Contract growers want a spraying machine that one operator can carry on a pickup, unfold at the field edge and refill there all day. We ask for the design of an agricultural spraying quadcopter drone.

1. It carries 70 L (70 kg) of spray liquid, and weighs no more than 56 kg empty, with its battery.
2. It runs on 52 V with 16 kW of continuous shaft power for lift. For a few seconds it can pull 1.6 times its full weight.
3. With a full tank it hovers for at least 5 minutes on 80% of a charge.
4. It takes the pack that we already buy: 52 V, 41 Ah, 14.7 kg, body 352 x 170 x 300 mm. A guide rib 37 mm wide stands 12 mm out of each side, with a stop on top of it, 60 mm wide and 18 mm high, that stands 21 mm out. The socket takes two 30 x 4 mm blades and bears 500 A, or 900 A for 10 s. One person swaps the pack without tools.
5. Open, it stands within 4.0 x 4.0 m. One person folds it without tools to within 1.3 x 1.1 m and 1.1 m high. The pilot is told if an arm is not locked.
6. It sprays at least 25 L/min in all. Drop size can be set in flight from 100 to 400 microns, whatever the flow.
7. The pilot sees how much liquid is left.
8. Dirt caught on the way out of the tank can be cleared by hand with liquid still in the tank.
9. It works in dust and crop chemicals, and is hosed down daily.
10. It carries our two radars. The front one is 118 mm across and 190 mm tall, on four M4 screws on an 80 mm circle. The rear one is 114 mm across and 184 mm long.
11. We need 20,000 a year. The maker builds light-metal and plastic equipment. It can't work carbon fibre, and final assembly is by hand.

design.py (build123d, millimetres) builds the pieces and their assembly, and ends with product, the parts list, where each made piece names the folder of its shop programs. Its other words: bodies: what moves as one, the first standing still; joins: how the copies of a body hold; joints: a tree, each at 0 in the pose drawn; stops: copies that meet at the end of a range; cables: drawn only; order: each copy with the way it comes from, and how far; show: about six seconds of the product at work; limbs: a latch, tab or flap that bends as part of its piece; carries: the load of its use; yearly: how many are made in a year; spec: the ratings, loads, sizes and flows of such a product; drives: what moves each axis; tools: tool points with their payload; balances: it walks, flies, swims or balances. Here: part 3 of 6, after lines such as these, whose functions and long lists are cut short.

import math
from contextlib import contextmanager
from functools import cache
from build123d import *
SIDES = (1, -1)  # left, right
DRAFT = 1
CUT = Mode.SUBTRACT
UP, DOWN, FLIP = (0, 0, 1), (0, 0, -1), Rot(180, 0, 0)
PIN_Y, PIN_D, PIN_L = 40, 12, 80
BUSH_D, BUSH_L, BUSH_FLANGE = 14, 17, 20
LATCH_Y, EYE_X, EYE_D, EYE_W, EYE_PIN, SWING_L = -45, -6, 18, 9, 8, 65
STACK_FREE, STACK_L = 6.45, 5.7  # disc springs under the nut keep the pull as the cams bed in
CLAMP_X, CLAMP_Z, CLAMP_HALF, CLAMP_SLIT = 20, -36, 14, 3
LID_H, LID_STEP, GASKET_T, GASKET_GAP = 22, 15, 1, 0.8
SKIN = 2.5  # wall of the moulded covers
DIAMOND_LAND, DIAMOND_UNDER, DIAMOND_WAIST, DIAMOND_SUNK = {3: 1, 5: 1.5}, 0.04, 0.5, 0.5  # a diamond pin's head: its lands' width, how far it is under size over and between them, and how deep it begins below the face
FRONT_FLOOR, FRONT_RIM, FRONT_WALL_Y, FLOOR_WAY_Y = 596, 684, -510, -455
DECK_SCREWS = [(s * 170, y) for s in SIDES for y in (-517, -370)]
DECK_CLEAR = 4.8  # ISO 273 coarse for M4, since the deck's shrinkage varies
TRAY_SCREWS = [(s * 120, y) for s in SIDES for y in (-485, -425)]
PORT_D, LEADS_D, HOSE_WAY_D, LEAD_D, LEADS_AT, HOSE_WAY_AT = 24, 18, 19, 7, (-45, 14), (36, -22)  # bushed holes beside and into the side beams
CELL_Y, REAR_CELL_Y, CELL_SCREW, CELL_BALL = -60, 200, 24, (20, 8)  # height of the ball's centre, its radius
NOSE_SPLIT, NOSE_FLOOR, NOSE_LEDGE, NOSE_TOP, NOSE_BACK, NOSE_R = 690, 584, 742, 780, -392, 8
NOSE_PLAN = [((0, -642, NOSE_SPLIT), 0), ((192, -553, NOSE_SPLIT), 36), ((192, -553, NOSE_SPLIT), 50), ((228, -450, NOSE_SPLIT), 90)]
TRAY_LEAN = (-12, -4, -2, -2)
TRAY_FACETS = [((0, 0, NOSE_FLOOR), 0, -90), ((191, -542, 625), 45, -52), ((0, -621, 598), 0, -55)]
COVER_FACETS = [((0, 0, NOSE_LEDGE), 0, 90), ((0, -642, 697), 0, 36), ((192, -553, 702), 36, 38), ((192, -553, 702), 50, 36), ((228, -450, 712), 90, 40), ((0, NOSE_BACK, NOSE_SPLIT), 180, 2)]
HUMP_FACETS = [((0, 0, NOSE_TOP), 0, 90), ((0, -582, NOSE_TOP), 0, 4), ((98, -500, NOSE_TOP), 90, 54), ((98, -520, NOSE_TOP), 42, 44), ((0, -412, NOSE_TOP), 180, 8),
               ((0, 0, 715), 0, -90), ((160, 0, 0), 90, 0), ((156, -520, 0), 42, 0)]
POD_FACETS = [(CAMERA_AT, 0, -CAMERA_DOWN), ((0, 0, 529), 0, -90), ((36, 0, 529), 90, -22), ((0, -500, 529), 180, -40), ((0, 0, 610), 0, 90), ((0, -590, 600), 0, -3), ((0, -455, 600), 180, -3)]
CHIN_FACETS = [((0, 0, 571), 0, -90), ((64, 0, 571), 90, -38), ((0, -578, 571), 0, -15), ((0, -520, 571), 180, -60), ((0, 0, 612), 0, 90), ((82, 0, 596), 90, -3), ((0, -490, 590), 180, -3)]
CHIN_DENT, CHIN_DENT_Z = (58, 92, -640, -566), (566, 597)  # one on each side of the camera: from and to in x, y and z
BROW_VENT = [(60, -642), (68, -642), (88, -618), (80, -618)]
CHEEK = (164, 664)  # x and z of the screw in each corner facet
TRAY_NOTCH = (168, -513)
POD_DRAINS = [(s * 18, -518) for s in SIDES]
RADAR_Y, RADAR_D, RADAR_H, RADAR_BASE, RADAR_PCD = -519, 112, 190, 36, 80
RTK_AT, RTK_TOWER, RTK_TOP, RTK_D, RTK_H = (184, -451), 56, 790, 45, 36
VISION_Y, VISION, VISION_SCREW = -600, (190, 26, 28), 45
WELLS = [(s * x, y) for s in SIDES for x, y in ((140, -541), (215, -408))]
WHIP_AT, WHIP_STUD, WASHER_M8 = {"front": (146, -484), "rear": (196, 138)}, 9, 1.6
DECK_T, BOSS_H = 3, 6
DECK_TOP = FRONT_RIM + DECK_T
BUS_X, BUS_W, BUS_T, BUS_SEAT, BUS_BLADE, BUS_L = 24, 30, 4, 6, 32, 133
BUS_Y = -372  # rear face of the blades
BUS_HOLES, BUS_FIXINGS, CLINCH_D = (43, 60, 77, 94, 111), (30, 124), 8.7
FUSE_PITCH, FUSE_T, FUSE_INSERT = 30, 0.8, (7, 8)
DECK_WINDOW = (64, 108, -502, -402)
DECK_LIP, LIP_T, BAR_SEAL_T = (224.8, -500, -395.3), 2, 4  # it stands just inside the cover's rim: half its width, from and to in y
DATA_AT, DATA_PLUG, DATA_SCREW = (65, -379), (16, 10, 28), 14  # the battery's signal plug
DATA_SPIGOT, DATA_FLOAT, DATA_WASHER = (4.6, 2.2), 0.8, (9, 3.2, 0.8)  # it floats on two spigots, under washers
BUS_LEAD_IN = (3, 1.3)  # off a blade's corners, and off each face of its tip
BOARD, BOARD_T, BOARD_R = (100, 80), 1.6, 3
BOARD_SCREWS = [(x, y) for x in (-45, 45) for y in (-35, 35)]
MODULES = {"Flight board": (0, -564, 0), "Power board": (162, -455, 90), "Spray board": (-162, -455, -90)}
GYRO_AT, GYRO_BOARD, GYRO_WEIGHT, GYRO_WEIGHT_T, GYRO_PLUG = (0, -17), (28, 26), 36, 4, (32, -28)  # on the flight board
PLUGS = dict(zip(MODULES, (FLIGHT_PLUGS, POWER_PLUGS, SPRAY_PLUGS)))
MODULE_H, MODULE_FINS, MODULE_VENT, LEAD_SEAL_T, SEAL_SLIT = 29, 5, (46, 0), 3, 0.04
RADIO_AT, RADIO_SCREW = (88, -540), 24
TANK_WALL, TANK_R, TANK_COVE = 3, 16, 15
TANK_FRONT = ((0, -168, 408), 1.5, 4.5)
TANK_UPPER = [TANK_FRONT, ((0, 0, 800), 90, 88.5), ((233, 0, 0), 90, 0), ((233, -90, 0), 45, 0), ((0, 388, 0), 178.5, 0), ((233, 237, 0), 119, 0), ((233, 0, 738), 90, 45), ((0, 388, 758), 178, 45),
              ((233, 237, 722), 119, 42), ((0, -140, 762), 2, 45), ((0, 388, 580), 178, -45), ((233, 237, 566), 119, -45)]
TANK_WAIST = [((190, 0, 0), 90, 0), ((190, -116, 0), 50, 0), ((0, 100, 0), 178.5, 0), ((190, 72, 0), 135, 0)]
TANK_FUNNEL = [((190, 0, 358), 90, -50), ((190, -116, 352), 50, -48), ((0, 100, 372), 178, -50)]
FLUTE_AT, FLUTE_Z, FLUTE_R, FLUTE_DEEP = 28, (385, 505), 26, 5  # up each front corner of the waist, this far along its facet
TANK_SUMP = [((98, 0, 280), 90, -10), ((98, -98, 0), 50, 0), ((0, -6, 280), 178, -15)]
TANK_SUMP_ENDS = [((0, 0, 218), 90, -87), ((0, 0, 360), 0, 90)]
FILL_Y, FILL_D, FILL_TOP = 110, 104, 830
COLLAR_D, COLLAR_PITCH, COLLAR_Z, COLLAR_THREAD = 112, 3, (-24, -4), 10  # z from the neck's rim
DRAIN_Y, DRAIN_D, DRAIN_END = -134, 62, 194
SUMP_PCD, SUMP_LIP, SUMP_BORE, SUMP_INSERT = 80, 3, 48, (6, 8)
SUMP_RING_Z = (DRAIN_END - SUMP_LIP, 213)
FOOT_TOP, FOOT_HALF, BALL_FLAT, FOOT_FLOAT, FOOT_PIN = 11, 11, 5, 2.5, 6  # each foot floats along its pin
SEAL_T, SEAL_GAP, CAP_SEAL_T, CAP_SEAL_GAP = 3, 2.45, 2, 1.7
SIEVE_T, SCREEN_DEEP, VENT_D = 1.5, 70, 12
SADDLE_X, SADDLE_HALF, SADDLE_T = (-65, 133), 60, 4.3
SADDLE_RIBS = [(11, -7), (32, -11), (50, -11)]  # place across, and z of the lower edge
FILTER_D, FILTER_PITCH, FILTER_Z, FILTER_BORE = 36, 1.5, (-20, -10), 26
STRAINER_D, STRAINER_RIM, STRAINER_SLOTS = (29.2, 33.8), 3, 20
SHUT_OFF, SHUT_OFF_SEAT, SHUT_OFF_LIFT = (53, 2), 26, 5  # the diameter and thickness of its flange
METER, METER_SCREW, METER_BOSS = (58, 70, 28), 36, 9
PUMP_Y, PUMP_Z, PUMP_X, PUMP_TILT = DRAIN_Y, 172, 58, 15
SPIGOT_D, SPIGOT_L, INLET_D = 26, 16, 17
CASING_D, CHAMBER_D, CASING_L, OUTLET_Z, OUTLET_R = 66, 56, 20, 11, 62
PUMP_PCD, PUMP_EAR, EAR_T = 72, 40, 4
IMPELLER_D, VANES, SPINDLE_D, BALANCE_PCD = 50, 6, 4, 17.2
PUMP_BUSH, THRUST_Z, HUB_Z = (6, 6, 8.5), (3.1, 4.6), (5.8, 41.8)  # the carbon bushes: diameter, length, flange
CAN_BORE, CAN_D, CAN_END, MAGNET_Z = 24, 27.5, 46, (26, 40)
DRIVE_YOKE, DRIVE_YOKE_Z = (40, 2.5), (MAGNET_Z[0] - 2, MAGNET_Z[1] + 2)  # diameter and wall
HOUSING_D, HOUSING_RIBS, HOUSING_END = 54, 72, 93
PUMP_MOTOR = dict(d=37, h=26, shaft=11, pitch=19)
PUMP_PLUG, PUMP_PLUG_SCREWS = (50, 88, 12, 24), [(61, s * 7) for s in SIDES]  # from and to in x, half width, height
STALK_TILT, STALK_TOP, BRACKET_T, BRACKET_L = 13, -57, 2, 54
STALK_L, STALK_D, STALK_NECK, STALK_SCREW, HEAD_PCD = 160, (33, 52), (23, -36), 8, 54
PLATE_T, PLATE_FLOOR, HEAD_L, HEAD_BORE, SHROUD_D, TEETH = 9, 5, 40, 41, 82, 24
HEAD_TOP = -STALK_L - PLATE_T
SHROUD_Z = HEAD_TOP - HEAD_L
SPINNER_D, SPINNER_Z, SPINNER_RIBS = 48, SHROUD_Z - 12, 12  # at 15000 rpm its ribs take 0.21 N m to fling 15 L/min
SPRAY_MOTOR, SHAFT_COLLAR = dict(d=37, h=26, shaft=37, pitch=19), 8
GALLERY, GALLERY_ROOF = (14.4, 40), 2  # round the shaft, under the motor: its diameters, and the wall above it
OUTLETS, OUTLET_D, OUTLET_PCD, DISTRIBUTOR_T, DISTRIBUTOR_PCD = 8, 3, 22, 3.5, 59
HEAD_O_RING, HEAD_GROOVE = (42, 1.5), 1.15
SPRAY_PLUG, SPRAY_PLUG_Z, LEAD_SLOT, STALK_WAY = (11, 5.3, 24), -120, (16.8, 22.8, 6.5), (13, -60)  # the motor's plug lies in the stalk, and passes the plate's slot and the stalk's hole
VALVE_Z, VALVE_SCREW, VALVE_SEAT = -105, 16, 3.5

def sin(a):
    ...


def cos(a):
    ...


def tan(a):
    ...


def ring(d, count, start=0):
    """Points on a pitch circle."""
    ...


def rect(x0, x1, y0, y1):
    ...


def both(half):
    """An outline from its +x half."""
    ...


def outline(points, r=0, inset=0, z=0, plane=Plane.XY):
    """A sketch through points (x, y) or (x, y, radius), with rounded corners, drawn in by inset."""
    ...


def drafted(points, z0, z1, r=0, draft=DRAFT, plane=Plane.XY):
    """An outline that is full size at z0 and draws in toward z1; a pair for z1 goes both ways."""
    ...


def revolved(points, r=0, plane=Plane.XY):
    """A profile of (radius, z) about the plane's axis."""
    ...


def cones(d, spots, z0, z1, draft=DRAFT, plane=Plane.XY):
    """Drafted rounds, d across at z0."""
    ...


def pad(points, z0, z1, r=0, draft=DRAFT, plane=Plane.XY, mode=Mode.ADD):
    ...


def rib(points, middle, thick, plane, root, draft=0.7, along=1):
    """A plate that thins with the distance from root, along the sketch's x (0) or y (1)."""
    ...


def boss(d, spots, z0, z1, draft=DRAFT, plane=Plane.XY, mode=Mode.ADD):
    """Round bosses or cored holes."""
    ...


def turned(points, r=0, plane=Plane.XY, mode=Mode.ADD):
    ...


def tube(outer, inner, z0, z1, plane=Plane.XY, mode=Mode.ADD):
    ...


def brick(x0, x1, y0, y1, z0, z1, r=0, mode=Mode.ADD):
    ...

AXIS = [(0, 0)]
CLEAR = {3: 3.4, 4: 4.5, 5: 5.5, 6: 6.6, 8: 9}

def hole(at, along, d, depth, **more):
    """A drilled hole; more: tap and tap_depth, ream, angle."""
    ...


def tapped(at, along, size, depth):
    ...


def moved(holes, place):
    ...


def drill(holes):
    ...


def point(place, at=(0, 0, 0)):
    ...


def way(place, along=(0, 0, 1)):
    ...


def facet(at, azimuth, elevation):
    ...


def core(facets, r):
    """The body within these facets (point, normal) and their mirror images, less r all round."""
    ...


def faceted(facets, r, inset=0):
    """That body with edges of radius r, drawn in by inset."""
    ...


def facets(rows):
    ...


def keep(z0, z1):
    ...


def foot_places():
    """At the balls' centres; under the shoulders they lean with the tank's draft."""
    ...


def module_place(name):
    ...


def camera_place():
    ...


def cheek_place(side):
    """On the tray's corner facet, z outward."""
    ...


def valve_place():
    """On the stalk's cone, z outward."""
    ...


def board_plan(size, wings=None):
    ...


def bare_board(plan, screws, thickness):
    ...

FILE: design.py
# ---------------------------------------------------------------- nose

def tray_skin(inset=0):
    walls = [(at, azimuth, lean) for (at, azimuth), lean in zip(NOSE_PLAN, TRAY_LEAN)]
    hull = faceted(facets([*walls, *TRAY_FACETS, ((0, 0, NOSE_SPLIT + 20), 0, 90), ((0, NOSE_BACK + 20, 0), 180, 0)]), NOSE_R, inset)
    (x0, x1, y0, y1), (z0, z1) = CHIN_DENT, CHIN_DENT_Z
    dents = [drafted(rect(s * (x0 - inset), s * (x1 + inset), y0, y1 + inset), z0, z1 + inset, 0, 24) for s in SIDES]
    return hull + faceted(facets(POD_FACETS), 5, inset) + faceted(facets(CHIN_FACETS), 4, inset) - dents


def cover_skin(inset=0):
    walls = [(at, azimuth, 2) for at, azimuth in NOSE_PLAN]
    hull = faceted(facets([*walls, *COVER_FACETS, ((0, 0, NOSE_SPLIT - 20), 0, -90)]), NOSE_R, inset)
    towers = [Solid.make_cone(RTK_TOWER / 2 + 1.5 - inset, RTK_TOWER / 2 - 0.5 - inset, RTK_TOP - inset - 706, Plane((s * RTK_AT[0], RTK_AT[1], 706))) for s in SIDES]
    return hull + faceted(facets(HUMP_FACETS), NOSE_R, inset) + towers


CAMERA_SCREW = 18
TRAY_HOLES = moved([hole((0, 0, 0), (0, 0, -1), 8, SKIN + 1), *(hole((s * CAMERA_SCREW, 0, 0), (0, 0, -1), CLEAR[3], SKIN + 1) for s in SIDES)], camera_place())
TRAY_HOLES += [h for s in SIDES for h in moved([hole((0, 0, 0), (0, 0, -1), CLEAR[3], SKIN + 1)], cheek_place(s))]
DECK_HOLES = [h for s in SIDES for h in moved([hole((0, 0, -SKIN), (0, 0, -1), 2.3, 10)], cheek_place(s))]


def tray_notches():
    """Where the crossbeam's ends stand out."""
    x, y = TRAY_NOTCH
    return [drafted(rect(s * x, s * 300, y, -380), NOSE_SPLIT + 1, NOSE_FLOOR - 1, 0, 0.6) for s in SIDES]


def make_nose_tray(cast=False):
    """The nose's lower shell, with the camera pod; it is open at the back, where the crossbeam lies in it."""
    with BuildPart() as tray:
        add(tray_skin())
        add(tray_skin(SKIN), mode=CUT)
        brick(-300, 300, -700, NOSE_BACK - 12, 500, NOSE_SPLIT, mode=Mode.INTERSECT)
        add(tray_notches(), mode=CUT)
        boss(14.6, TRAY_SCREWS, NOSE_FLOOR + 1, FRONT_FLOOR, 2)
        boss(10, TRAY_SCREWS, NOSE_FLOOR - 1, FRONT_FLOOR - SKIN, 2, mode=CUT)
        boss(CLEAR[4], TRAY_SCREWS, NOSE_FLOOR, FRONT_FLOOR + 1, 0, mode=CUT)
        boss(8.4, [(s * WHIP_AT["front"][0], WHIP_AT["front"][1]) for s in SIDES], NOSE_FLOOR - 1, NOSE_FLOOR + 4, 0, mode=CUT)
        boss(6, POD_DRAINS, 500, NOSE_FLOOR - 30, 0, mode=CUT)
        if not cast:
            drill(TRAY_HOLES)
    return tray.part


RADAR_SCREWS = [(x, RADAR_Y + y) for x, y in ring(RADAR_PCD, 4, 45)]
WELL_FLOOR = DECK_TOP + 12
BUS_NOTCH = [(-49, NOSE_SPLIT - 1), (-48, 700, 3), (48, 700, 3), (49, NOSE_SPLIT - 1)]


def brow_vents():
    return [drafted([(s * x, y) for x, y in BROW_VENT], NOSE_LEDGE, 699, 1.5, 1) for s in SIDES]


def make_nose_cover():
    """The nose's upper shell: a ledge for the vision bar, a hump for the radar and a tower for each RTK antenna."""
    with BuildPart() as cover:
        add(cover_skin())
        add(cover_skin(SKIN), mode=CUT)
        keep(NOSE_SPLIT, 900)
        for x, y in WELLS:
            add(Solid.make_cone(6.6, 7.8, 60, Plane((x, y, WELL_FLOOR))) & cover_skin(SKIN / 2))
            boss(9, [(x, y)], WELL_FLOOR + SKIN, 800, -1.1, mode=CUT)
        boss(CLEAR[4], WELLS, WELL_FLOOR - 1, WELL_FLOOR + 4, 0, mode=CUT)
        boss(CLEAR[4], RADAR_SCREWS, NOSE_TOP - 4, NOSE_TOP + 1, 0, mode=CUT)
        boss(14, [(0, RADAR_Y)], NOSE_TOP - 4, NOSE_TOP + 1, 0, mode=CUT)
        boss(12.4, [(s * RTK_AT[0], RTK_AT[1]) for s in SIDES], RTK_TOP - 4, RTK_TOP + 1, 0, mode=CUT)
        boss(CLEAR[4], [(s * VISION_SCREW, VISION_Y) for s in SIDES], NOSE_LEDGE - 4, NOSE_LEDGE + 1, 0, mode=CUT)
        boss(8, [(0, VISION_Y)], NOSE_LEDGE - 4, NOSE_LEDGE + 1, 0, mode=CUT)
        pad(BUS_NOTCH, -NOSE_BACK - 2, -NOSE_BACK + 6, 0, 0, Plane.XZ, CUT)
        add(brow_vents(), mode=CUT)
    return cover.part


def on_deck(name, spots):
    return [tuple(point(module_place(name), (x, y, 0)))[:2] for x, y in spots]


BUS_SCREWS = [(s * BUS_X, BUS_Y - y) for s in SIDES for y in BUS_FIXINGS]
RADIO_SCREWS = [(RADIO_AT[0] + s * RADIO_SCREW, RADIO_AT[1]) for s in SIDES]
DATA_SCREWS = [(DATA_AT[0] + s * DATA_SCREW, DATA_AT[1]) for s in SIDES]
DATA_WAY, FUSE_AT, BUS_TOP = (DATA_AT[0], DATA_AT[1] - 2.7), (BUS_X + FUSE_PITCH, BUS_Y - BUS_HOLES[-1]), DECK_TOP + BUS_SEAT + BUS_T
DECK_PLAN = both([(70, -612), (140, -585), (176, -559), (192, -526), (200, -510), (234, -510), (281, -414), (281, -377), (200, -377), (192, -363)])


def make_deck(cast=False):
    """Closes the front crossbeam and insulates the bus bars; the boards stand on it, and its lip keeps wash water from under the cover"""
    (x0, x1, y0, y1), (half, front, rear), top = DECK_WINDOW, DECK_LIP, DECK_TOP
    standing = [*(at for name in MODULES for at in on_deck(name, BOARD_SCREWS)), *RADIO_SCREWS]
    with BuildPart() as deck:
        pad(both([(half, front), (half, rear, 5)]), top - 1, BUS_TOP)
        pad(both([(half - LIP_T, front - 1), (half - LIP_T, rear - LIP_T, 3)]), BUS_TOP, top - 1, mode=CUT)
        for s in SIDES:
            pad(rect(s * BUS_X - BUS_W / 2 - 0.3, s * BUS_X + BUS_W / 2 + 0.3, rear - 4, rear + 1), BUS_TOP + 1, top + BUS_SEAT, mode=CUT)
        pad(DECK_PLAN, FRONT_RIM, top, 5)
        for s in SIDES:
            tab = [(-SKIN, -7), (-SKIN - 2.2, -7), (-SKIN - 4.6, FRONT_RIM + 1 - CHEEK[1]), (-SKIN, FRONT_RIM + 1 - CHEEK[1])]
            for depth, width in ((0, 16), (5.5, 5.6)):
                rib([(x - depth * (x < -SKIN), y) for x, y in tab], 0, width, Plane(cheek_place(s) * Rot(0, -90, 0)), 22)
        boss(6.6, standing, top - 1, top + BOSS_H)
        boss(9, DATA_SCREWS, top - 1, top + BOSS_H)
        boss(DATA_SPIGOT[0], DATA_SCREWS, top + BOSS_H, top + BOSS_H + DATA_SPIGOT[1])
        boss(9, WELLS, top - 1, WELL_FLOOR)
        boss(13, [FUSE_AT], top - 1, BUS_TOP)
        for s in SIDES:
            pad(rect(s * x0, s * x1, y0, y1), top, FRONT_RIM - 1, 10, mode=CUT)
        boss(9.5, BUS_SCREWS, top - 1, top + BUS_SEAT)
        pad(rect(-1.1, 1.1, BUS_Y - BUS_L, rear - 1), top - 1, top + 12, 0, 0.7)  # barriers between and beside the poles
        for x in (-BUS_X - BUS_W / 2 - 3, 0, BUS_X + BUS_W / 2 + 3):
            pad(rect(x - 1.1, x + 1.1, rear + BAR_SEAL_T, BUS_Y + 6), top - 1, top + 12, 0, 0.7)
        boss(3.4, BUS_SCREWS, top + BUS_SEAT, FRONT_RIM - 1, 0.6, mode=CUT)
        boss(DECK_CLEAR, DECK_SCREWS, FRONT_RIM - 1, top + 1, 0, mode=CUT)
        boss(CLEAR[4], [DATA_WAY], FRONT_RIM - 1, top + 1, 0, mode=CUT)
        boss(2.4, standing, top + BOSS_H, FRONT_RIM - 1, 0.6, mode=CUT)
        boss(2.4, DATA_SCREWS, top + BOSS_H + DATA_SPIGOT[1], FRONT_RIM - 1, 0.6, mode=CUT)
        boss(3.5, WELLS, WELL_FLOOR, FRONT_RIM - 1, 0.6, mode=CUT)
        boss(FUSE_INSERT[0], [FUSE_AT], BUS_TOP, top, 0.6, mode=CUT)
        if not cast:
            drill(DECK_HOLES)
    return deck.part


BAR_SEAL = both([(BUS_NOTCH[2][0] + 1.2, 0), (BUS_NOTCH[2][0] + 0.2, BUS_NOTCH[2][1] + 0.4 - DECK_TOP, 3)])
BAR_WINDOWS = [rect(s * BUS_X - BUS_W / 2, s * BUS_X + BUS_W / 2, BUS_SEAT + 0.1, BUS_SEAT + BUS_T - 0.1) for s in SIDES]


def make_bar_seal():
    """Drawn onto both bus bars; it closes the cover's notch"""
    with BuildPart() as seal:
        extrude(outline(BAR_SEAL), BAR_SEAL_T)
        extrude([outline(window) for window in BAR_WINDOWS], BAR_SEAL_T, mode=CUT)
    return seal.part


def bent(corners, thickness, radius):
    """The edge of a bent strip, from the corners of its outer face, which turns left."""
    spots = [Vector(*c) for c in corners]
    normals = [Vector(-(b - a).Y, (b - a).X).normalized() for a, b in zip(spots, spots[1:])]
    inner = [p + (u + v) * (thickness / (1 + u.dot(v))) for p, u, v in zip(spots, normals[:1] + normals, normals + normals[-1:])]
    radii = lambda r: [0, *[r] * (len(spots) - 2), 0]
    return [(p.X, p.Y, r) for p, r in zip(spots + inner[::-1], radii(radius + thickness) + radii(radius))]


def make_bus_bar():
    """Its upright end is the blade that the battery plugs onto; lugs are screwed to clinch nuts, with no plastic between"""
    (corner, face), half = BUS_LEAD_IN, BUS_W / 2
    with BuildPart() as bar:
        extrude(outline(bent([(-BUS_L, 0), (0, 0), (0, BUS_BLADE)], BUS_T, BUS_T), plane=Plane.YZ), half, both=True)
        for s in SIDES:
            pad([(s * half, BUS_BLADE - corner), (s * half, BUS_BLADE), (s * (half - corner), BUS_BLADE)], -1, BUS_T + 1, 0, 0, Plane.XZ, CUT)
        for y, inward in ((0, -face), (-BUS_T, face)):
            pad([(y, BUS_BLADE - face), (y, BUS_BLADE), (y + inward, BUS_BLADE)], -half, half, 0, 0, Plane.YZ, CUT)
        boss(CLINCH_D, [(0, -y) for y in BUS_HOLES], -1, BUS_T + 1, 0, mode=CUT)
        boss(CLEAR[4], [(0, -y) for y in BUS_FIXINGS], -1, BUS_T + 1, 0, mode=CUT)
    return bar.part


MODULE_X, MODULE_Y = BOARD[0] / 2 + 4, BOARD[1] / 2 + 4
MODULE_SEAT = BOSS_H + BOARD_T
MODULE_NOTCH = both([(39, -1), (38, 24, 3)])
MODULE_GASKET = rect(-MODULE_X - 0.5, MODULE_X + 0.5, -MODULE_Y - 0.5, MODULE_Y + 2.5), rect(-BOARD[0] / 2, BOARD[0] / 2, -BOARD[1] / 2, BOARD[1] / 2)
LEAD_SEAL = both([(39.4, GASKET_T), (38.6, 24.7, 3)])


def make_module_cover():
    """A finned hood over each board in the nose, screwed down on a gasket; it squeezes the leads' seal in its notch"""
    with BuildPart() as hood:
        pad(rect(-MODULE_X, MODULE_X, -MODULE_Y, MODULE_Y), GASKET_GAP, MODULE_H, 6, 2)
        pad(rect(-42.5, 42.5, MODULE_Y - 4, MODULE_Y + 2), GASKET_GAP, MODULE_H - 2, 2, 2)
        pad(rect(-MODULE_X + 2, MODULE_X - 2, -MODULE_Y + 2, MODULE_Y - 2), GASKET_GAP, MODULE_H - 2, 4, 2, mode=CUT)
        with Locations(*((x, 0) for x in range(-36, 37, 8))):
            pad(rect(-1.3, 1.3, -MODULE_Y + 4, MODULE_Y - 4), MODULE_H - 1, MODULE_H + MODULE_FINS, 0, 3)
        boss(7.6, BOARD_SCREWS, MODULE_H - 1, MODULE_SEAT, 1.2)
        boss(CLEAR[3], BOARD_SCREWS, MODULE_SEAT - 1, MODULE_H + 1, -DRAFT, mode=CUT)
        boss(4, [MODULE_VENT], MODULE_H - 3, MODULE_H + 1, -DRAFT, mode=CUT)
        pad(MODULE_NOTCH, -MODULE_Y + 4, -MODULE_Y - 3, 0, 0, Plane.XZ, CUT)
    return hood.part


def make_module_gasket():
    with BuildPart() as gasket:
        extrude(outline(MODULE_GASKET[0], 6), GASKET_T)
        extrude(outline(MODULE_GASKET[1], 3), GASKET_T, mode=CUT)
    return gasket.part


def seal_holes(board):
    """Each is a little tight on its lead."""
    return [(round(d - 0.4, 1), (x, z)) for *_, d, x, z in PLUGS[board].values()]


def lead_seal(board):
    """A slit leads from each hole to the top, so that a lead is laid in with its plug on; the hood squeezes the slits shut."""
    with BuildPart() as seal:
        extrude(outline(LEAD_SEAL), LEAD_SEAL_T)
        for d, (x, z) in seal_holes(board):
            boss(d, [(x, z)], -1, LEAD_SEAL_T + 1, 0, mode=CUT)
            brick(x - SEAL_SLIT / 2, x + SEAL_SLIT / 2, z, MODULE_H, -1, LEAD_SEAL_T + 1, mode=CUT)
    return seal.part


def make_flight_seal():
    return lead_seal("Flight board")


def make_power_seal():
    return lead_seal("Power board")


def make_spray_seal():
    return lead_seal("Spray board")


def make_module_board():
    return bare_board(board_plan(BOARD), BOARD_SCREWS, BOARD_T)


def make_gyro_board():
    return bare_board(board_plan(GYRO_BOARD), [], BOARD_T)


GYRO_PLAN = rect(-GYRO_WEIGHT / 2, GYRO_WEIGHT / 2, -GYRO_WEIGHT / 2, GYRO_WEIGHT / 2)


def make_gyro_weight():
    """With the gyro board on it, it swings on its dampers at 15 Hz, below the rotors' 29 and 58"""
    with BuildPart() as weight:
        extrude(outline(GYRO_PLAN, GYRO_WEIGHT_T), GYRO_WEIGHT_T)
    return weight.part


# ---------------------------------------------------------------- tank

def cove(a, b, share, r):
    """A facet of the hollow blend between two facets, this share of the way round."""
    (p, u), (q, v) = a, b
    near, far, both_ways = p.dot(u) + r, q.dot(v) + r, u.dot(v)
    centre = (u * (near - far * both_ways) + v * (far - near * both_ways)) / (1 - both_ways**2)
    normal = u * sin((1 - share) * u.get_angle(v)) + v * sin(share * u.get_angle(v))
    return centre - normal.normalized() * r, normal.normalized()


@cache
def tank_core():
    """Its shoulders and its rear overhang stand on the three feet."""
    side, _, rear = (point(foot, (0, 0, FOOT_TOP)) for foot in foot_places())
    shoulder, overhang = (side, way(foot_places()[0], (0, 0, -1))), facet(rear, 90, DRAFT - 90)
    upper, waist, funnel, sump, ends = (facets(rows) for rows in (TANK_UPPER, TANK_WAIST, TANK_FUNNEL, TANK_SUMP, TANK_SUMP_ENDS))
    front = facet(*TANK_FRONT)
    bodies = [[*upper, shoulder, overhang], [front, *waist, *funnel, facet(side + (0, 0, 80), 0, 90), facet((0, 0, 250), 0, -90)], [front, *sump, *ends]]
    bodies += [[*upper, *(cove(wall, shoulder, share, TANK_COVE) for wall in waist), facet(rear - (0, 0, 90), 0, -90)] for share in (0.25, 0.5, 0.75)]
    bodies += [[front, *(cove(*pair, 0.5, 2 * TANK_COVE) for pair in zip(sump, funnel)), *ends]]
    return (Part() + [core(body, TANK_R) for body in bodies]).solid()


def neck(d, at, length, along, inset):
    """From its rim into the tank, flared at the root."""
    r, root = d / 2 - inset, length + inset * tan(30)
    return revolved([(0, -inset), (r, -inset), (r, root, 6 + inset), (r + 7, root + 7 * tan(30)), (r + 7, root + 12), (0, root + 12)], plane=Plane(at, z_dir=along))


def flutes(inset):
    (at, normal), (z0, z1), r = facet(*TANK_WAIST[1]), FLUTE_Z, FLUTE_R + inset
    x, y, _ = at + normal.cross(Vector(UP)) * FLUTE_AT + normal * (FLUTE_R - FLUTE_DEEP)
    shape = revolved([(0, z0 - r), (r, z0 - r, r - 2), (r, z1 + r, r - 2), (0, z1 + r)])
    return [shape.moved(Pos(s * x, y) * Rot(0, 0, -90 + s * TANK_WAIST[1][1])) for s in SIDES]


def tank_skin(inset=0):
    necks = [neck(FILL_D, (0, FILL_Y, FILL_TOP), 28, (0, 0, -1), inset), neck(DRAIN_D, (0, DRAIN_Y, DRAIN_END), 22.5, (0, 0, 1), inset)]
    return tank_core().offset_3d([], TANK_R - inset, kind=Kind.ARC) + necks - flutes(inset)


def make_tank():
    with BuildPart() as tank:
        add(tank_skin())
        add(tank_skin(TANK_WALL), mode=CUT)
    return tank.part


FOOT_HOLES = [hole((FOOT_HALF + 1, 0, 0), (-1, 0, 0), FOOT_PIN + 0.5, 2 * FOOT_HALF + 3)]


def ball_socket(cast):
    """A groove with a flared mouth for a load cell's ball, whose centre is the origin. The shoulders' grooves run across the aircraft and the saddle's along it."""
    r, half = CELL_BALL[1], BALL_FLAT + FOOT_FLOAT
    pad(rect(-FOOT_HALF - 0.1, FOOT_HALF + 0.1, -r - 4.5, r + 4.5), FOOT_TOP, 1 - r, 4, 0.6)
    room = Solid.make_loft([outline(rect(-half - x, half + x, -r - y, r + y), 1, z=z).outer_wire() for x, y, z in ((0, 0.05, r), (0.08, 0.15, 1.5), (0.15, 1.85, -4), (1.6, 2.8, 1 - r))], ruled=True)
    cradle = drafted(rect(-20, 20, -4, 4), r + 1, 4, 0, 2) - cones(2 * r, AXIS, -20, 20, 0, Plane.YZ)
    add(room - cradle, mode=CUT)
    if not cast:
        drill(FOOT_HOLES)


def make_tank_foot(cast=False):
    """Welded under each shoulder of the tank"""
    with BuildPart() as foot:
        pad(rect(-FOOT_HALF - 0.2, FOOT_HALF + 0.2, -22, 22), FOOT_TOP, CELL_BALL[1], 6, 0.6)
        ball_socket(cast)
    return foot.part


SADDLE_RIDGE = both([(0, FOOT_TOP), (110, FOOT_TOP + 110 * tan(DRAFT)), (110, 60)])[:-1]


def make_tank_saddle(cast=False):
    """Welded under the tank's rear floor. Its ribs take 320 N out to the stiff edges in front and behind"""
    (x0, x1), under = SADDLE_X, FOOT_TOP - SADDLE_T
    with BuildPart() as saddle:
        pad(rect(x0, x1, -SADDLE_HALF, SADDLE_HALF), FOOT_TOP + 2, under, 20, 0.6)
        for s in SIDES:
            for y, z in SADDLE_RIBS:
                rib([(x0 + 8, under + 1), (x0 + 9, under - 4), (-20, z), (50, z), (x1 - 9, under - 4), (x1 - 8, under + 1)], s * y, 3.2, Plane.XZ, under)
            for x in (-19, 19):
                rib([(s * 11, under + 1), (s * 11, -6.8), (s * 30, -10.8), (s * 50, -10.8), (s * 50, under + 1)], x, 3, Plane.YZ, under)
        ball_socket(cast)
        pad(SADDLE_RIDGE, x0 - 1, x1 + 1, 0, 0, Plane.YZ, CUT)
    return saddle.part


def make_filler_collar(cast=False):
    """Welded round the neck."""
    (z0, z1), r, bore = COLLAR_Z, COLLAR_D / 2, FILL_D / 2
    with BuildPart() as collar:
        turned([(bore + 0.2, z0), (r + 3, z0), (r + 3, z0 + 3), (r + 0.5, z0 + 3), (r + 0.2, z1), (bore, z1)])
        if not cast:
            turned([(r - 1, z1), (r, z1 - 1), (r, z0 + 3), (r + 1, z0 + 3), (r + 1, z1)], mode=CUT)
    return collar.part


SUMP_SCREWS = ring(SUMP_PCD, 4, 45)


def make_sump_ring():
    """Welded onto the drain's neck, whose rim stops on its lip. The seal and the manifold bear on its one moulded face, so the rim's trim doesn't alter the squeeze"""
    (z0, z1), r, bore = SUMP_RING_Z, DRAIN_D / 2, SUMP_BORE / 2
    with BuildPart() as flange:
        turned([(bore, z0), (SUMP_PCD / 2 + 2, z0), (SUMP_PCD / 2 + 2, DRAIN_END), (r + 3.4, DRAIN_END), (r + 3.1, z1), (r + 0.2, z1), (r, DRAIN_END), (bore + 0.1, DRAIN_END)])
        boss(2 * SUMP_INSERT[0] + 0.4, SUMP_SCREWS, z0, z0 + SUMP_INSERT[1] + 1)
        boss(SUMP_INSERT[0], SUMP_SCREWS, z0, z1, 0.6, mode=CUT)
    return flange.part


CAP_SEAT = SIEVE_T + 2 * CAP_SEAL_GAP

CAP_LIP, CAP_THREAD_END, CAP_MINOR = COLLAR_Z[1] - COLLAR_THREAD, COLLAR_Z[1] + 2, COLLAR_D - 1.08 * COLLAR_PITCH


def make_tank_cap(cast=False):
    """z from the neck's rim"""
    r, top, minor = COLLAR_D / 2, CAP_SEAT + 3, CAP_MINOR / 2
    with BuildPart() as cap:
        turned([(0, top), (r + 2.7, top, 3), (r + 3.2, CAP_LIP), (minor - 0.05, CAP_LIP), (minor - 0.25, CAP_SEAT), (0, CAP_SEAT)])
        with PolarLocations(0, 8):
            pad(rect(r + 2, r + 8, -1.5, 1.5), CAP_LIP, top - 3, 1)  # grips
        boss(VENT_D + 0.4, AXIS, 0, top + 1, 0, mode=CUT)
        if not cast:
            boss(COLLAR_D, AXIS, CAP_LIP, CAP_THREAD_END, 0, mode=CUT)
    return cap.part


SCREEN_RIM, SCREEN_R = FILL_D - 0.8, FILL_D / 2 - 4.2


def make_fill_screen():
    r, floor, slots = SCREEN_R, -SCREEN_DEEP, int((SCREEN_R - 7) / 4)
    with BuildPart() as basket:
        turned([(0, floor), (r - 3, floor), (r, 0), (SCREEN_RIM / 2, 0), (SCREEN_RIM / 2, SIEVE_T), (r - SIEVE_T, SIEVE_T), (r - 3 - SIEVE_T, floor + SIEVE_T), (0, floor + SIEVE_T)])
        for k in range(-slots, slots + 1):
            reach = math.sqrt((r - 5.5) ** 2 - (4 * k) ** 2)
            brick(4 * k - 1, 4 * k + 1, -reach, reach, floor - 1, floor + 2, mode=CUT)
    return basket.part


MANIFOLD_TOP = SUMP_RING_Z[0] - PUMP_Z
SUMP_SEAT = MANIFOLD_TOP - SEAL_GAP
STRAINER_TOP = SUMP_SEAT - SHUT_OFF[1]


def strainer_room():
    (low, high), floor = (d / 2 - SIEVE_T for d in STRAINER_D), FILTER_Z[1] + SIEVE_T
    return revolved([(0, floor), (low, floor), (high, STRAINER_TOP), (0, STRAINER_TOP)])


def make_strainer():
    (low, high), seat, foot = (d / 2 for d in STRAINER_D), FILTER_Z[1], FILTER_BORE / 2 + 0.04
    with BuildPart() as basket:
        turned([(0, seat), (foot - SIEVE_T, seat), (foot - SIEVE_T + 0.1, seat - 3), (foot, seat - 3), (foot, seat), (low, seat), (high, STRAINER_TOP), (0, STRAINER_TOP)])
        add(strainer_room(), mode=CUT)
        with PolarLocations(0, STRAINER_SLOTS):
            pad(rect(low - SIEVE_T, high + 1, -0.9, 0.9), seat, STRAINER_TOP - STRAINER_RIM, 0, 0.6, mode=CUT)
        boss(4, AXIS, seat + 1, STRAINER_TOP, 0.8)
    return basket.part


CAP_SEAL, SUMP_SEAL = (108, 96, CAP_SEAL_T), (DRAIN_D, SUMP_BORE, SEAL_T)  # the sump's seal holds the shut-off valve's flange down


def flat_seal(outer, inner, thickness):
    with BuildPart() as seal:
        tube(outer, inner, 0, thickness)
    return seal.part


def make_cap_seal():
    return flat_seal(*CAP_SEAL)


def make_sump_seal():
    return flat_seal(*SUMP_SEAL)


METER_FACE = 3 + METER_BOSS
TANK_RIDGE = [(0, 0), (90, -90 * tan(1.5)), (90, -40), (-90, -40), (-90, -90 * tan(1.5))]


def make_meter_pad():
    """Welded to the tank's front, whose ridge it follows; z points forward."""
    half = METER_SCREW + 8
    with BuildPart() as seat:
        pad(rect(-half, half, -16, 16), -2, 3, 4)
        pad(TANK_RIDGE, -17, 17, 0, 0, Plane.XZ, CUT)
        boss(9, [(s * METER_SCREW, 0) for s in SIDES], 2, METER_FACE)
        boss(3.4, [(s * METER_SCREW, 0) for s in SIDES], METER_FACE, 1, 0.5, mode=CUT)
    return seat.part


SOCKET_FLOOR, EARS = PUMP_X - SPIGOT_L - 4, [(0, s * PUMP_EAR) for s in SIDES]
FILTER_BOSS, FILTER_HOLES = FILTER_D + 8, [hole((0, 0, FILTER_Z[0]), UP, FILTER_D - FILTER_PITCH, 16, tap=FILTER_D, tap_depth=13.5, pitch=FILTER_PITCH, angle=180)]


def manifold_cores():
    """The cap's inside, then each pump's socket."""
    (z0, z1), r, bore, minor, flange = FILTER_Z, DRAIN_D / 2, SPIGOT_D / 2, FILTER_D / 2 - FILTER_PITCH, SHUT_OFF[0] / 2 - 0.04
    cup = [(0, z0), (minor, z0), (minor + 0.2, z1), (SUMP_BORE / 2 - 0.3, z1, 2), (SUMP_BORE / 2, STRAINER_TOP), (flange, STRAINER_TOP), (flange, SUMP_SEAT), (r + 0.2, SUMP_SEAT), (r + 0.3, MANIFOLD_TOP), (0, MANIFOLD_TOP)]
    socket = [(0, 0), (8.6, 0), (9, SOCKET_FLOOR), (bore + 0.05, SOCKET_FLOOR), (bore + 0.25, PUMP_X), (0, PUMP_X)]
    return [revolved(cup), *(revolved(socket, plane=Plane((0, 0, 0), z_dir=(s, 0, 0))) for s in SIDES)]


def ear_pins(side):
    return cones(CLEAR[4], ring(2 * PUMP_EAR, 2, PUMP_TILT), side * (PUMP_X - EAR_T - 1), side * PUMP_X, -1, Plane.YZ)


def manifold_pins():
    return cones(CLEAR[5], SUMP_SCREWS, MANIFOLD_TOP - 5, MANIFOLD_TOP, -1)


def make_manifold(cast=False):
    """The sump's cap, with a socket and two ears for each pump and the strainer's plug below; the origin lies between the pumps."""
    (z0, z1), r, reach = FILTER_Z, DRAIN_D / 2, PUMP_EAR * cos(PUMP_TILT) + 7
    ears = [(0, 16), (reach, 15.4), (reach, 4), (0, -16), (-reach, -15.4), (-reach, -4)]
    with BuildPart() as manifold:
        turned([(0, z0), (FILTER_BOSS / 2, z0), (FILTER_BOSS / 2, z1 - 3.4), (27, z1 - 2.6, 3), (27.4, STRAINER_TOP - 3), (r + 3.4, SUMP_SEAT - 2.2), (r + 3.4, MANIFOLD_TOP), (0, MANIFOLD_TOP)])
        pad(both([(30, z0), (42, -14), (20, -9)]), -1.4, 1.4, 0, 0, Plane.XZ)  # gussets, and the land for the gate
        rib(both([(r + 3.5, -r - 4), (r + 4.2, 0), (r + 3.5, r + 4)]), MANIFOLD_TOP - 1, 7, Plane.XY, 0, 0.6)
        for s in SIDES:
            turned([(0, 0), (12, 0), (12, SOCKET_FLOOR - 5), (16.2, SOCKET_FLOOR - 2.5), (16.2, PUMP_X), (0, PUMP_X)], plane=Plane((0, 0, 0), z_dir=(s, 0, 0)))
            rib(ears, s * (PUMP_X - 1), 6.9, Plane.YZ, 0, 0.6, 0)
        brick(-PUMP_X, PUMP_X, -60, 60, -60, MANIFOLD_TOP, mode=Mode.INTERSECT)
        add(manifold_cores(), mode=CUT)
        add([*manifold_pins(), *(pin for s in SIDES for pin in ear_pins(s))], mode=CUT)
        if not cast:
            boss(FILTER_D, AXIS, z0, z1, 0, mode=CUT)
    return manifold.part


# ---------------------------------------------------------------- pump

PUMP_SCREWS = ring(PUMP_PCD, 4, 45)
OUTLET = Plane((0, 0, OUTLET_Z), (0, 1, 0), (1, 0, 0))
SPINDLE_Z, SPINDLE_L, PUMP_LEAD = 0, 50, 37


def pump_flange(z0, z1):
    boss(CASING_D, AXIS, z0, z1)
    boss(10, PUMP_SCREWS, z0, z1)


def make_pump_casing():
    r, eye = CASING_D / 2, INLET_D / 2
    with BuildPart() as casing:
        turned([(0, -SPIGOT_L - 3.5), (10.95, -SPIGOT_L - 3.5), (11, -SPIGOT_L), (SPIGOT_D / 2 - 0.18, -SPIGOT_L), (SPIGOT_D / 2, 0), (r - 1.2, 0), (r - 1, OUTLET_Z), (r - 1.2, CASING_L), (0, CASING_L)])
        boss(10, PUMP_SCREWS, OUTLET_Z, (7, CASING_L))
        pad(rect(-6, 6, -PUMP_EAR - 6, PUMP_EAR + 6), EAR_T, 0, 5.5)
        turned([(0, 20), (7.5, 20), (7.5, OUTLET_R - 20), (8.6, OUTLET_R - 19), (8.6, OUTLET_R - 12), (6, OUTLET_R - 11), (6, OUTLET_R - 6), (6.6, OUTLET_R - 6), (5.9, OUTLET_R), (0, OUTLET_R)], plane=OUTLET)
        turned([(0, -21), (eye + 0.2, -21), (eye, -3), (eye + 0.1, 3), (CHAMBER_D / 2 - 0.3, 3), (CHAMBER_D / 2, CASING_L - 1.6), (CHAMBER_D / 2 + 2.3, CASING_L - 1.6), (CHAMBER_D / 2 + 2.3, CASING_L), (0, CASING_L)], mode=CUT)
        boss(8.2, AXIS, -3, THRUST_Z[0])  # spider that holds the spindle's front end
        with PolarLocations(0, 3):
            pad(rect(3, eye + 1, -0.8, 0.8), -3, 0)
        boss(SPINDLE_D + 0.05, AXIS, SPINDLE_Z, 5, -0.6, mode=CUT)
        boss(8.4, AXIS, 20, OUTLET_R + 1, -0.6, OUTLET, CUT)
        boss(2.7, PUMP_SCREWS, OUTLET_Z, (6, CASING_L + 1), -0.6, mode=CUT)
        boss(CLEAR[4], EARS, EAR_T + 1, -1, -1, mode=CUT)
    return casing.part


IMPELLER_HOLES = [hole((0, 0, HUB_Z[0]), UP, PUMP_BUSH[0] - 0.2, MAGNET_Z[1], ream=PUMP_BUSH[0] - 0.03)]


def make_impeller(cast=False):
    r = IMPELLER_D / 2
    with BuildPart() as wheel:
        boss(IMPELLER_D, AXIS, 16, 18.5)
        turned([(0, HUB_Z[0]), (4.6, HUB_Z[0]), (4.8, 16), (6.6, 17), (6.45, MAGNET_Z[0]), (4.97, MAGNET_Z[0]), (4.8, HUB_Z[1]), (0, HUB_Z[1])])
        with PolarLocations(0, VANES):
            pad([(9, -0.4), (17, -4, 12), (r - 4.6, -11.5), (r - 3.4, -10), (18, -2.2, 14), (9, 1.6)], 16.5, 4, 0, 0.7)
        boss(PUMP_BUSH[0] - 1.2, AXIS, 16, (4, CAN_END), -0.6, mode=CUT)
        boss(3, ring(BALANCE_PCD, VANES, 30), 15, 19, -0.6, mode=CUT)  # they bleed off the pressure behind the disc
        if not cast:
            drill(IMPELLER_HOLES)
    return wheel.part


def make_pump_cup():
    """The wall between the liquid and the drive's magnets."""
    top = CASING_L + 3
    with BuildPart() as cup:
        pump_flange(CASING_L, top)
        turned([(0, top - 1), (CAN_D / 2 + 0.3, top - 1), (CAN_D / 2, CAN_END), (4.4, CAN_END), (4.3, SPINDLE_L + 2), (0, SPINDLE_L + 2)])
        boss(CAN_BORE + 0.4, AXIS, CASING_L, CAN_END - 3, 0.6, mode=CUT)
        boss(SPINDLE_D - 0.03, AXIS, CAN_END - 3, SPINDLE_L, 0, mode=CUT)  # a light fit: the casing shuts the spindle in
        boss(3.9, PUMP_SCREWS, CASING_L - 1, top + 1, 0, mode=CUT)
    return cup.part


CARRIER_Z = (54, HOUSING_END - 3 - PUMP_MOTOR["h"])


def make_magnet_carrier():
    (floor, top), seat, r = CARRIER_Z, DRIVE_YOKE_Z[1], DRIVE_YOKE[0] / 2
    with BuildPart() as carrier:
        turned([(r + 0.22, MAGNET_Z[0]), (r + 2.6, MAGNET_Z[0]), (r + 2.3, seat + 2), (21, floor + 2.5), (5.2, floor + 2.5), (5, top), (0, top), (0, floor), (18.3, floor), (18.6, seat), (r + 0.04, seat)])
        boss(4.92, AXIS, floor, top + 1, 0, mode=CUT)
        pad(rect(1.97, 3.2, -2.2, 2.2), floor, top, 0, 0.55)  # the shaft's flat
    return carrier.part


def make_drive_yoke():
    """Closes the drive magnet's field at its back, so that it raises no eddy currents in the housing."""
    d, wall = DRIVE_YOKE
    return make_ring(d, d - 2 * wall, *DRIVE_YOKE_Z)


def make_pump_housing():
    z, r = CASING_L + 3, HOUSING_D / 2
    with BuildPart() as housing:
        pump_flange(z, z + 3)
        pad(rect(r, PUMP_PLUG[1] - 12, -PUMP_PLUG[2], PUMP_PLUG[2]), z, z + 3, 4)  # ear for the plug
        turned([(0, z + 1), (r + 1, z + 1), (r - 0.6, HOUSING_END, 4), (0, HOUSING_END)])
        with PolarLocations(0, 12):
            pad(rect(r - 1.9, HOUSING_RIBS / 2, -1.9, 1.9), z, HOUSING_END - 14, 0, 0.8)  # cooling ribs
        turned([(0, z), (r - 1.2, z), (r - 2.8, HOUSING_END - 3, 2), (0, HOUSING_END - 3)], mode=CUT)
        boss(3.9, PUMP_SCREWS, z - 1, z + 4, 0, mode=CUT)
        boss(CLEAR[3], PUMP_PLUG_SCREWS, z - 1, z + 4, 0, mode=CUT)
        boss(CLEAR[3], ring(PUMP_MOTOR["pitch"], 4), HOUSING_END - 4, HOUSING_END + 1, 0, mode=CUT)
        boss(LEAD_D, ring(PUMP_LEAD, 1), HOUSING_END - 4, HOUSING_END + 1, 0, mode=CUT)
    return housing.part


# ---------------------------------------------------------------- atomizer

STALK_PLACE = Pos(0, 0, STALK_TOP) * Rot(STALK_TILT, 0, 0)
BRACKET_Y, BRACKET_TOP = CLAMP_HALF + BRACKET_T, CLAMP_Z + 7
BRACKET_LINE = [(-BRACKET_Y, BRACKET_TOP), (-BRACKET_Y, STALK_TOP - BRACKET_Y * tan(STALK_TILT)), (BRACKET_Y, STALK_TOP + BRACKET_Y * tan(STALK_TILT)), (BRACKET_Y, BRACKET_TOP)]
STALK_SCREWS = [(s * STALK_SCREW, 0) for s in SIDES]
HEAD_SCREWS = ring(HEAD_PCD, 3, 60)


def make_stalk_bracket():
    """Hangs on the mount's clamp screws and splays the stalk; turned round, it serves the other side."""
    with BuildPart() as bracket:
        extrude(outline(bent(BRACKET_LINE, BRACKET_T, BRACKET_T), plane=Plane.YZ), BRACKET_L / 2, both=True)
        boss(CLEAR[5], [(s * CLAMP_X, CLAMP_Z) for s in SIDES], -20, 20, 0, Plane.XZ, CUT)
        boss(CLEAR[4], STALK_SCREWS, -1, BRACKET_T + 1, 0, Plane(STALK_PLACE), CUT)
    return bracket.part


STALK_HOLES = [*moved([hole((0, s * VALVE_SCREW, 0), (0, 0, -1), 2.3, 8) for s in SIDES], valve_place()), hole((26, 0, STALK_WAY[1]), (-1, 0, 0), STALK_WAY[0], 9)]


def stalk_skin(inset=0):
    (top, foot), (neck, z) = (d / 2 - inset for d in STALK_D), STALK_NECK
    return revolved([(0, -1.2 * inset), (top, -1.2 * inset, 3.5 - inset), (top + 0.4, z + 12 - inset / 4), (neck - inset, z - inset / 4), (foot, -STALK_L), (0, -STALK_L)])


def make_stalk(cast=False):
    foot, seat = STALK_D[1] / 2, [point(valve_place(), (0, y, 0)) for y in (23, -60)]
    with BuildPart() as stalk:
        add(stalk_skin())
        rib([(15, seat[0].Z + 8), *((p.X, p.Z) for p in seat), (15, seat[1].Z)], 0, 9, Plane.XZ, -STALK_L)  # seat of the valve
        for turn in (60, 180, 300):
            rib([(19, -42), (25.5, -48), (foot + 3, -STALK_L), (19, -STALK_L)], 0, 4, Plane.XZ.rotated((0, 0, turn)), -STALK_L, 0.55)
        boss(7.4, HEAD_SCREWS, -STALK_L, -STALK_L + 14)
        keep(-STALK_L, 0)
        add(stalk_skin(SKIN), mode=CUT)
        boss(8.6, STALK_SCREWS, -2, -15)
        boss(3.25, STALK_SCREWS, 0, -16, -0.6, mode=CUT)
        boss(2.4, HEAD_SCREWS, -STALK_L, -STALK_L + 12, 0.6, mode=CUT)
        if not cast:
            drill(STALK_HOLES)
    return stalk.part


def lead_slot():
    near, far, half = LEAD_SLOT
    return rect(near, far, -half, half)


def make_motor_plate():
    """Takes the motor's heat, up to 80 W, across to the head's wall; both faces are left bare, and are put together with thermal paste."""
    r, floor = STALK_D[1] / 2, HEAD_TOP + PLATE_FLOOR
    with BuildPart() as plate:
        turned([(0, HEAD_TOP), (r, HEAD_TOP), (r - 0.2, -STALK_L), (r - 2, -STALK_L), (r - 2.2, floor), (0, floor)])
        boss(8, HEAD_SCREWS, HEAD_TOP, -STALK_L, 1.5)
        boss(3.3, HEAD_SCREWS, HEAD_TOP - 1, -STALK_L + 1, -1.2, mode=CUT)
        boss(CLEAR[3], ring(SPRAY_MOTOR["pitch"], 4), HEAD_TOP - 1, floor + 1, -1.2, mode=CUT)
        pad(lead_slot(), HEAD_TOP, floor + 0.1, 2, -1.2, mode=CUT)
    return plate.part


HEAD_FACE, HEAD_FLOOR = SHROUD_Z - 1.2, HEAD_TOP - SPRAY_MOTOR["h"] - 1.2
FEED_Z, FEED_BORE, FEED_END, FEED_THREAD = SHROUD_Z + 6.5, 8, 46, 10
FEED = Plane((0, 0, FEED_Z), (0, 1, 0), (1, 0, 0))
DISTRIBUTOR_SCREWS = ring(DISTRIBUTOR_PCD, 3, 90)
HEAD_HOLES = [tapped((FEED_END, 0, FEED_Z), (-1, 0, 0), 12, FEED_THREAD + 3), *(tapped((x, y, HEAD_FACE), UP, 3, 7.5) for x, y in DISTRIBUTOR_SCREWS)]


def feed_core():
    return cones(FEED_BORE, AXIS, GALLERY[1] / 2 - 2, FEED_END + 1, -DRAFT, FEED)


def gallery():
    (inner, outer), roof = (d / 2 for d in GALLERY), HEAD_FLOOR - GALLERY_ROOF
    return revolved([(inner, HEAD_FACE), (outer, HEAD_FACE), (outer - 0.5, roof, 0.8), (inner + 0.5, roof, 0.8)])


def make_atomizer_head(cast=False):
    """Its thick wall takes the motor's heat down to the gallery, where the liquid carries it off; its teeth break the drops again."""
    r, z, bore = STALK_D[1] / 2 - 0.5, SHROUD_Z, HEAD_BORE / 2
    with BuildPart() as head:
        turned([(0, HEAD_FACE), (SHROUD_D / 2, HEAD_FACE), (SHROUD_D / 2, z + 1.2), (r + 1, z + 2), (r, HEAD_TOP), (bore, HEAD_TOP), (bore - 0.8, HEAD_FLOOR, 0.8), (0, HEAD_FLOOR)])
        pad(both([(8.6, HEAD_FACE), (8.6, z), (8.3, FEED_Z + 8.4, 8)]), r - 3, FEED_END, 0, 0, Plane.YZ)
        boss(3, ring(SHROUD_D - 8, TEETH, 180 / TEETH), z - 1, SPINNER_Z - 3, 2)
        boss(10, HEAD_SCREWS, z + 1, HEAD_TOP, 0.6)
        pad(rect(-SHROUD_D / 2, 4 - SHROUD_D / 2, -8, 8), HEAD_FACE, z + 1.2, 0, 0)  # land for the gate
        with PolarLocations(0, 3, 90):
            pad([(r - 2, -3.7), (DISTRIBUTOR_PCD / 2 + 3.7, -3.7, 3.6), (DISTRIBUTOR_PCD / 2 + 3.7, 3.7, 3.6), (r - 2, 3.7)], z + 1, z + 10, 0, 2)
        with PolarLocations(0, 6, 30):
            rib([(r - 0.5, z + 1), (SHROUD_D / 2 - 1, z + 1), (r - 0.5, z + 26)], 0, 2.4, Plane.XZ, z)  # gussets of the skirt
        boss(7, HEAD_SCREWS, z - 2, HEAD_TOP - 3, 0.9, mode=CUT)
        boss(3.3, HEAD_SCREWS, HEAD_TOP - 4, HEAD_TOP + 1, 0, mode=CUT)
        add([gallery(), *feed_core()], mode=CUT)
        boss(SHAFT_COLLAR + 1, AXIS, z, (z - 2, HEAD_FLOOR + 1), -2, mode=CUT)
        pad(lead_slot(), HEAD_TOP, HEAD_TOP - 6, 2, 3, mode=CUT)
        if not cast:
            drill(HEAD_HOLES)
    return head.part


def make_distributor():
    """Closes the gallery, and lays the liquid on the disc in a ring of even jets, inside its ribs; z = 0 on the head's face"""
    (bore, cord), hub = HEAD_O_RING, GALLERY[0] / 2
    with BuildPart() as lid:
        boss(bore + 7, AXIS, 0, -DISTRIBUTOR_T)
        with PolarLocations(0, 3, 90):
            pad(rect(bore / 2, DISTRIBUTOR_PCD / 2 + 4, -4, 4), 0, -DISTRIBUTOR_T, 3.5)
        tube(2 * hub + 3.2, 2 * hub + 0.3, 0, 2)  # pilot
        tube(bore + 2.8 * cord, bore - 0.2, -HEAD_GROOVE, 0, mode=CUT)
        boss(2 * hub - 1.2, AXIS, 0, -DISTRIBUTOR_T, -DRAFT, mode=CUT)
        boss(OUTLET_D, ring(OUTLET_PCD, OUTLETS, 180 / OUTLETS), 0, -DISTRIBUTOR_T, -DRAFT, mode=CUT)
        boss(CLEAR[3], DISTRIBUTOR_SCREWS, 0, -DISTRIBUTOR_T, -DRAFT, mode=CUT)
    return lid.part


SPINNER_SEAT = SPINNER_Z + 4


def make_spinner():
    with BuildPart() as disc:
        boss(SPINNER_D, AXIS, SPINNER_Z - 2, SPINNER_Z)
        boss(11, AXIS, SPINNER_Z - 1, SPINNER_SEAT)
        with PolarLocations(0, SPINNER_RIBS):
            pad(rect(15, SPINNER_D / 2 - 1, -0.6, 0.6), SPINNER_Z - 1, SPINNER_Z + 2.5)
        boss(5.05, AXIS, SPINNER_Z - 3, SPINNER_SEAT + 1, -0.6, mode=CUT)
        pad(rect(2.03, 3.4, -2.2, 2.2), SPINNER_Z - 2, SPINNER_SEAT, 0, 0.6)  # the shaft's flat
    return disc.part


# ---------------------------------------------------------------- bought parts

def hexagon(across, z0, z1, mode=Mode.ADD):
    pad(ring(across / cos(30), 6), z0, z1, 0, 0, mode=mode)


CAP_HEADS = {3: (5.5, 2.5), 4: (7, 3), 5: (8.5, 4), 6: (10, 5), 8: (13, 6)}  # diameter, key
BUTTON_HEADS = {3: (5.7, 1.65, 2), 4: (7.6, 2.2, 2.5), 5: (9.5, 2.75, 3)}  # diameter, height, key
LOCK_NUTS = {4: (7, 3.2, 5), 5: (8, 4.7, 6.2), 6: (10, 5.2, 7), 8: (13, 6.8, 9.2), 10: (16, 8.4, 11.4)}  # across flats, hexagon, height


def make_screw(d, length):
    head, key = CAP_HEADS[d]
    with BuildPart() as screw:
        turned([(0, -length), (0.39 * d, -length), (d / 2, 0.11 * d - length), (d / 2, 0), (head / 2, 0), (head / 2, 0.9 * d), (0.45 * head, d), (0, d)])
        hexagon(key, 0.45 * d, d, CUT)
    return screw.part


def make_button_screw(d, length):
    head, high, key = BUTTON_HEADS[d]
    with BuildPart() as screw:
        turned([(0, -length), (0.39 * d, -length), (d / 2, 0.11 * d - length), (d / 2, 0), (head / 2, 0), (head / 2, 0.15 * high), (0.45 * head, 0.4 * high), (0.39 * d, high), (0, high)])
        hexagon(key, 0.4 * high, high, CUT)
    return screw.part


def make_tapping_screw(d, length):
    with BuildPart() as screw:
        turned([(0, -length), (0.1 * d, -length), (d / 2, 0.8 * d - length), (d / 2, 0), (0.95 * d, 0), (0.95 * d, 0.48 * d), (0.62 * d, 0.83 * d), (0, 0.83 * d)])
        with PolarLocations(0, 2, 0, 180):
            brick(-0.45 * d, 0.45 * d, -0.1 * d, 0.1 * d, 0.38 * d, d, mode=CUT)
    return screw.part


def make_lock_nut(d):
    across, hexagonal, high = LOCK_NUTS[d]
    with BuildPart() as nut:
        hexagon(across, 0, hexagonal)
        turned([(0, hexagonal), (0.47 * across, hexagonal), (0.4 * across, high), (0, high)])
        boss(d, AXIS, 0, high, 0, mode=CUT)
    return nut.part


def make_thin_nut(d, across, high):
    with BuildPart() as nut:
        hexagon(across, 0, high)
        boss(d, AXIS, 0, high, 0, mode=CUT)
    return nut.part


def make_shoulder_screw(d, length, thread, tail, head, high, key):
    """ISO 7379; z = 0 under the head."""
    with BuildPart() as screw:
        turned([(0, -length - tail), (thread / 2 - 0.8, -length - tail), (thread / 2, 0.8 - length - tail), (thread / 2, -length), (d / 2 - 0.3, -length), (d / 2, 0.3 - length), (d / 2, 0),
                (head / 2, 0), (head / 2, high - 0.7), (head / 2 - 0.7, high), (0, high)])
        hexagon(key, 0.4 * high, high, CUT)
    return screw.part


def make_ring(outer, inner, z0, z1):
    with BuildPart() as part:
        tube(outer, inner, z0, z1)
    return part.part


def make_pin(d, length):
    with BuildPart() as pin:
        turned([(0, 0), (0.44 * d, 0), (d / 2, 0.16 * d), (d / 2, length - 0.16 * d), (0.44 * d, length), (0, length)])
    return pin.part


def make_diamond_pin(d, length, out):
    """A round shank, and a head that is relieved along x to two lands."""
    r, land, root = (d - DIAMOND_UNDER) / 2, DIAMOND_LAND[d] / 2, length - out - DIAMOND_SUNK
    edge = math.sqrt(r**2 - land**2)
    with BuildPart() as pin:
        turned([(0, 0), (0.44 * d, 0), (d / 2, 0.16 * d), (d / 2, root), (r, root), (r, length - 0.16 * d), (0.4 * d, length), (0, length)])
        for s in SIDES:
            pad([(s * land, edge), (s * (d - DIAMOND_WAIST) / 2, 0), (s * land, -edge), (s * d, -edge), (s * d, edge)], root, length + 1, 0, 0, mode=CUT)
    return pin.part


def make_o_ring(bore, cord):
    with BuildPart() as seal:
        Torus((bore + cord) / 2, cord / 2)
    return seal.part


def make_v_ring():
    """Turns with its shaft; the lip runs on the face at z = 0."""
    r = SHAFT_COLLAR / 2 - 0.1
    with BuildPart() as seal:
        turned([(r, -3), (r + 2.1, -3), (r + 2.1, -1.4), (r + 0.8, -1.3), (r + 2.1, -0.3), (r + 2.1, 0.1), (r + 1.6, 0.1), (r, -1.2)])
    return seal.part


def make_pump_bush():
    """z = 0 under the flange, which is the thrust face."""
    d, length, flange = PUMP_BUSH
    with BuildPart() as bush:
        turned([(SPINDLE_D / 2 + 0.025, 1), (flange / 2, 1), (flange / 2, 0), (d / 2, 0), (d / 2, 0.3 - length), (d / 2 - 0.3, -length), (SPINDLE_D / 2 + 0.025, -length)])
    return bush.part


def make_pump_spindle():
    with BuildPart() as spindle:
        add(make_pin(SPINDLE_D, SPINDLE_L))
        boss(PUMP_BUSH[2] + 0.5, AXIS, *THRUST_Z, 0)
    return spindle.part


def make_pump_plug():
    """Both halves, mated; z = 0 on the housing's ear."""
    (x0, x1, half, high), middle = PUMP_PLUG, sum(PUMP_PLUG[:2]) / 2
    with BuildPart() as plug:
        brick(x0, middle + 4, -half, half, 0, high, 3)
        brick(middle, x1, 1 - half, half - 1, 0, high - 2, 4)
        brick(middle - 8, middle + 10, half - 2, half + 2.5, high / 2 - 4, high / 2 + 4, 1)  # its catch
        boss(3, PUMP_PLUG_SCREWS, 0, 6, 0, mode=CUT)
    return plug.part


def make_hinge_bush():
    with BuildPart() as bush:
        turned([(PIN_D / 2 + 0.02, 1), (BUSH_FLANGE / 2, 1), (BUSH_FLANGE / 2, 0), (BUSH_D / 2, 0), (BUSH_D / 2, 1.6 - BUSH_L), (BUSH_D / 2 - 0.2, 1 - BUSH_L), (PIN_D / 2 + 0.02, 1 - BUSH_L)])
    return bush.part


def make_cable_bush(d, wall, squeeze):
    """For a hole of this size in this wall; z = 0 under the flange."""
    r, tight = d / 2, d / 2 + squeeze
    with BuildPart() as bush:
        turned([(r - 0.8, 0.1 - wall), (r - 0.2, 0.1 - wall), (tight, 0.8 - wall), (tight, 0), (r + 1.6, 0), (r + 1.6, 1.5), (r - 0.8, 1.5, 1)])
    return bush.part


def make_swing_bolt():
    with BuildPart() as bolt:
        boss(8, AXIS, 5, SWING_L, 0, Plane.YZ)
        boss(EYE_D, AXIS, -EYE_W / 2, EYE_W / 2, 0)
        boss(EYE_PIN + 0.1, AXIS, -EYE_W, EYE_W, 0, mode=CUT)
    return bolt.part


def make_spring_stack():
    """Three nested pairs of discs, as they sit."""
    pair, cone = STACK_L / 3, 0.1
    with BuildPart() as stack:
        for k in range(3):
            inner, outer = (k * pair + cone * (k % 2 == side) for side in (0, 1))
            turned([(4.1, inner), (8, outer), (8, outer + pair - cone + 0.01 * (k < 2)), (4.1, inner + pair - cone + 0.01 * (k < 2))])
    return stack.part
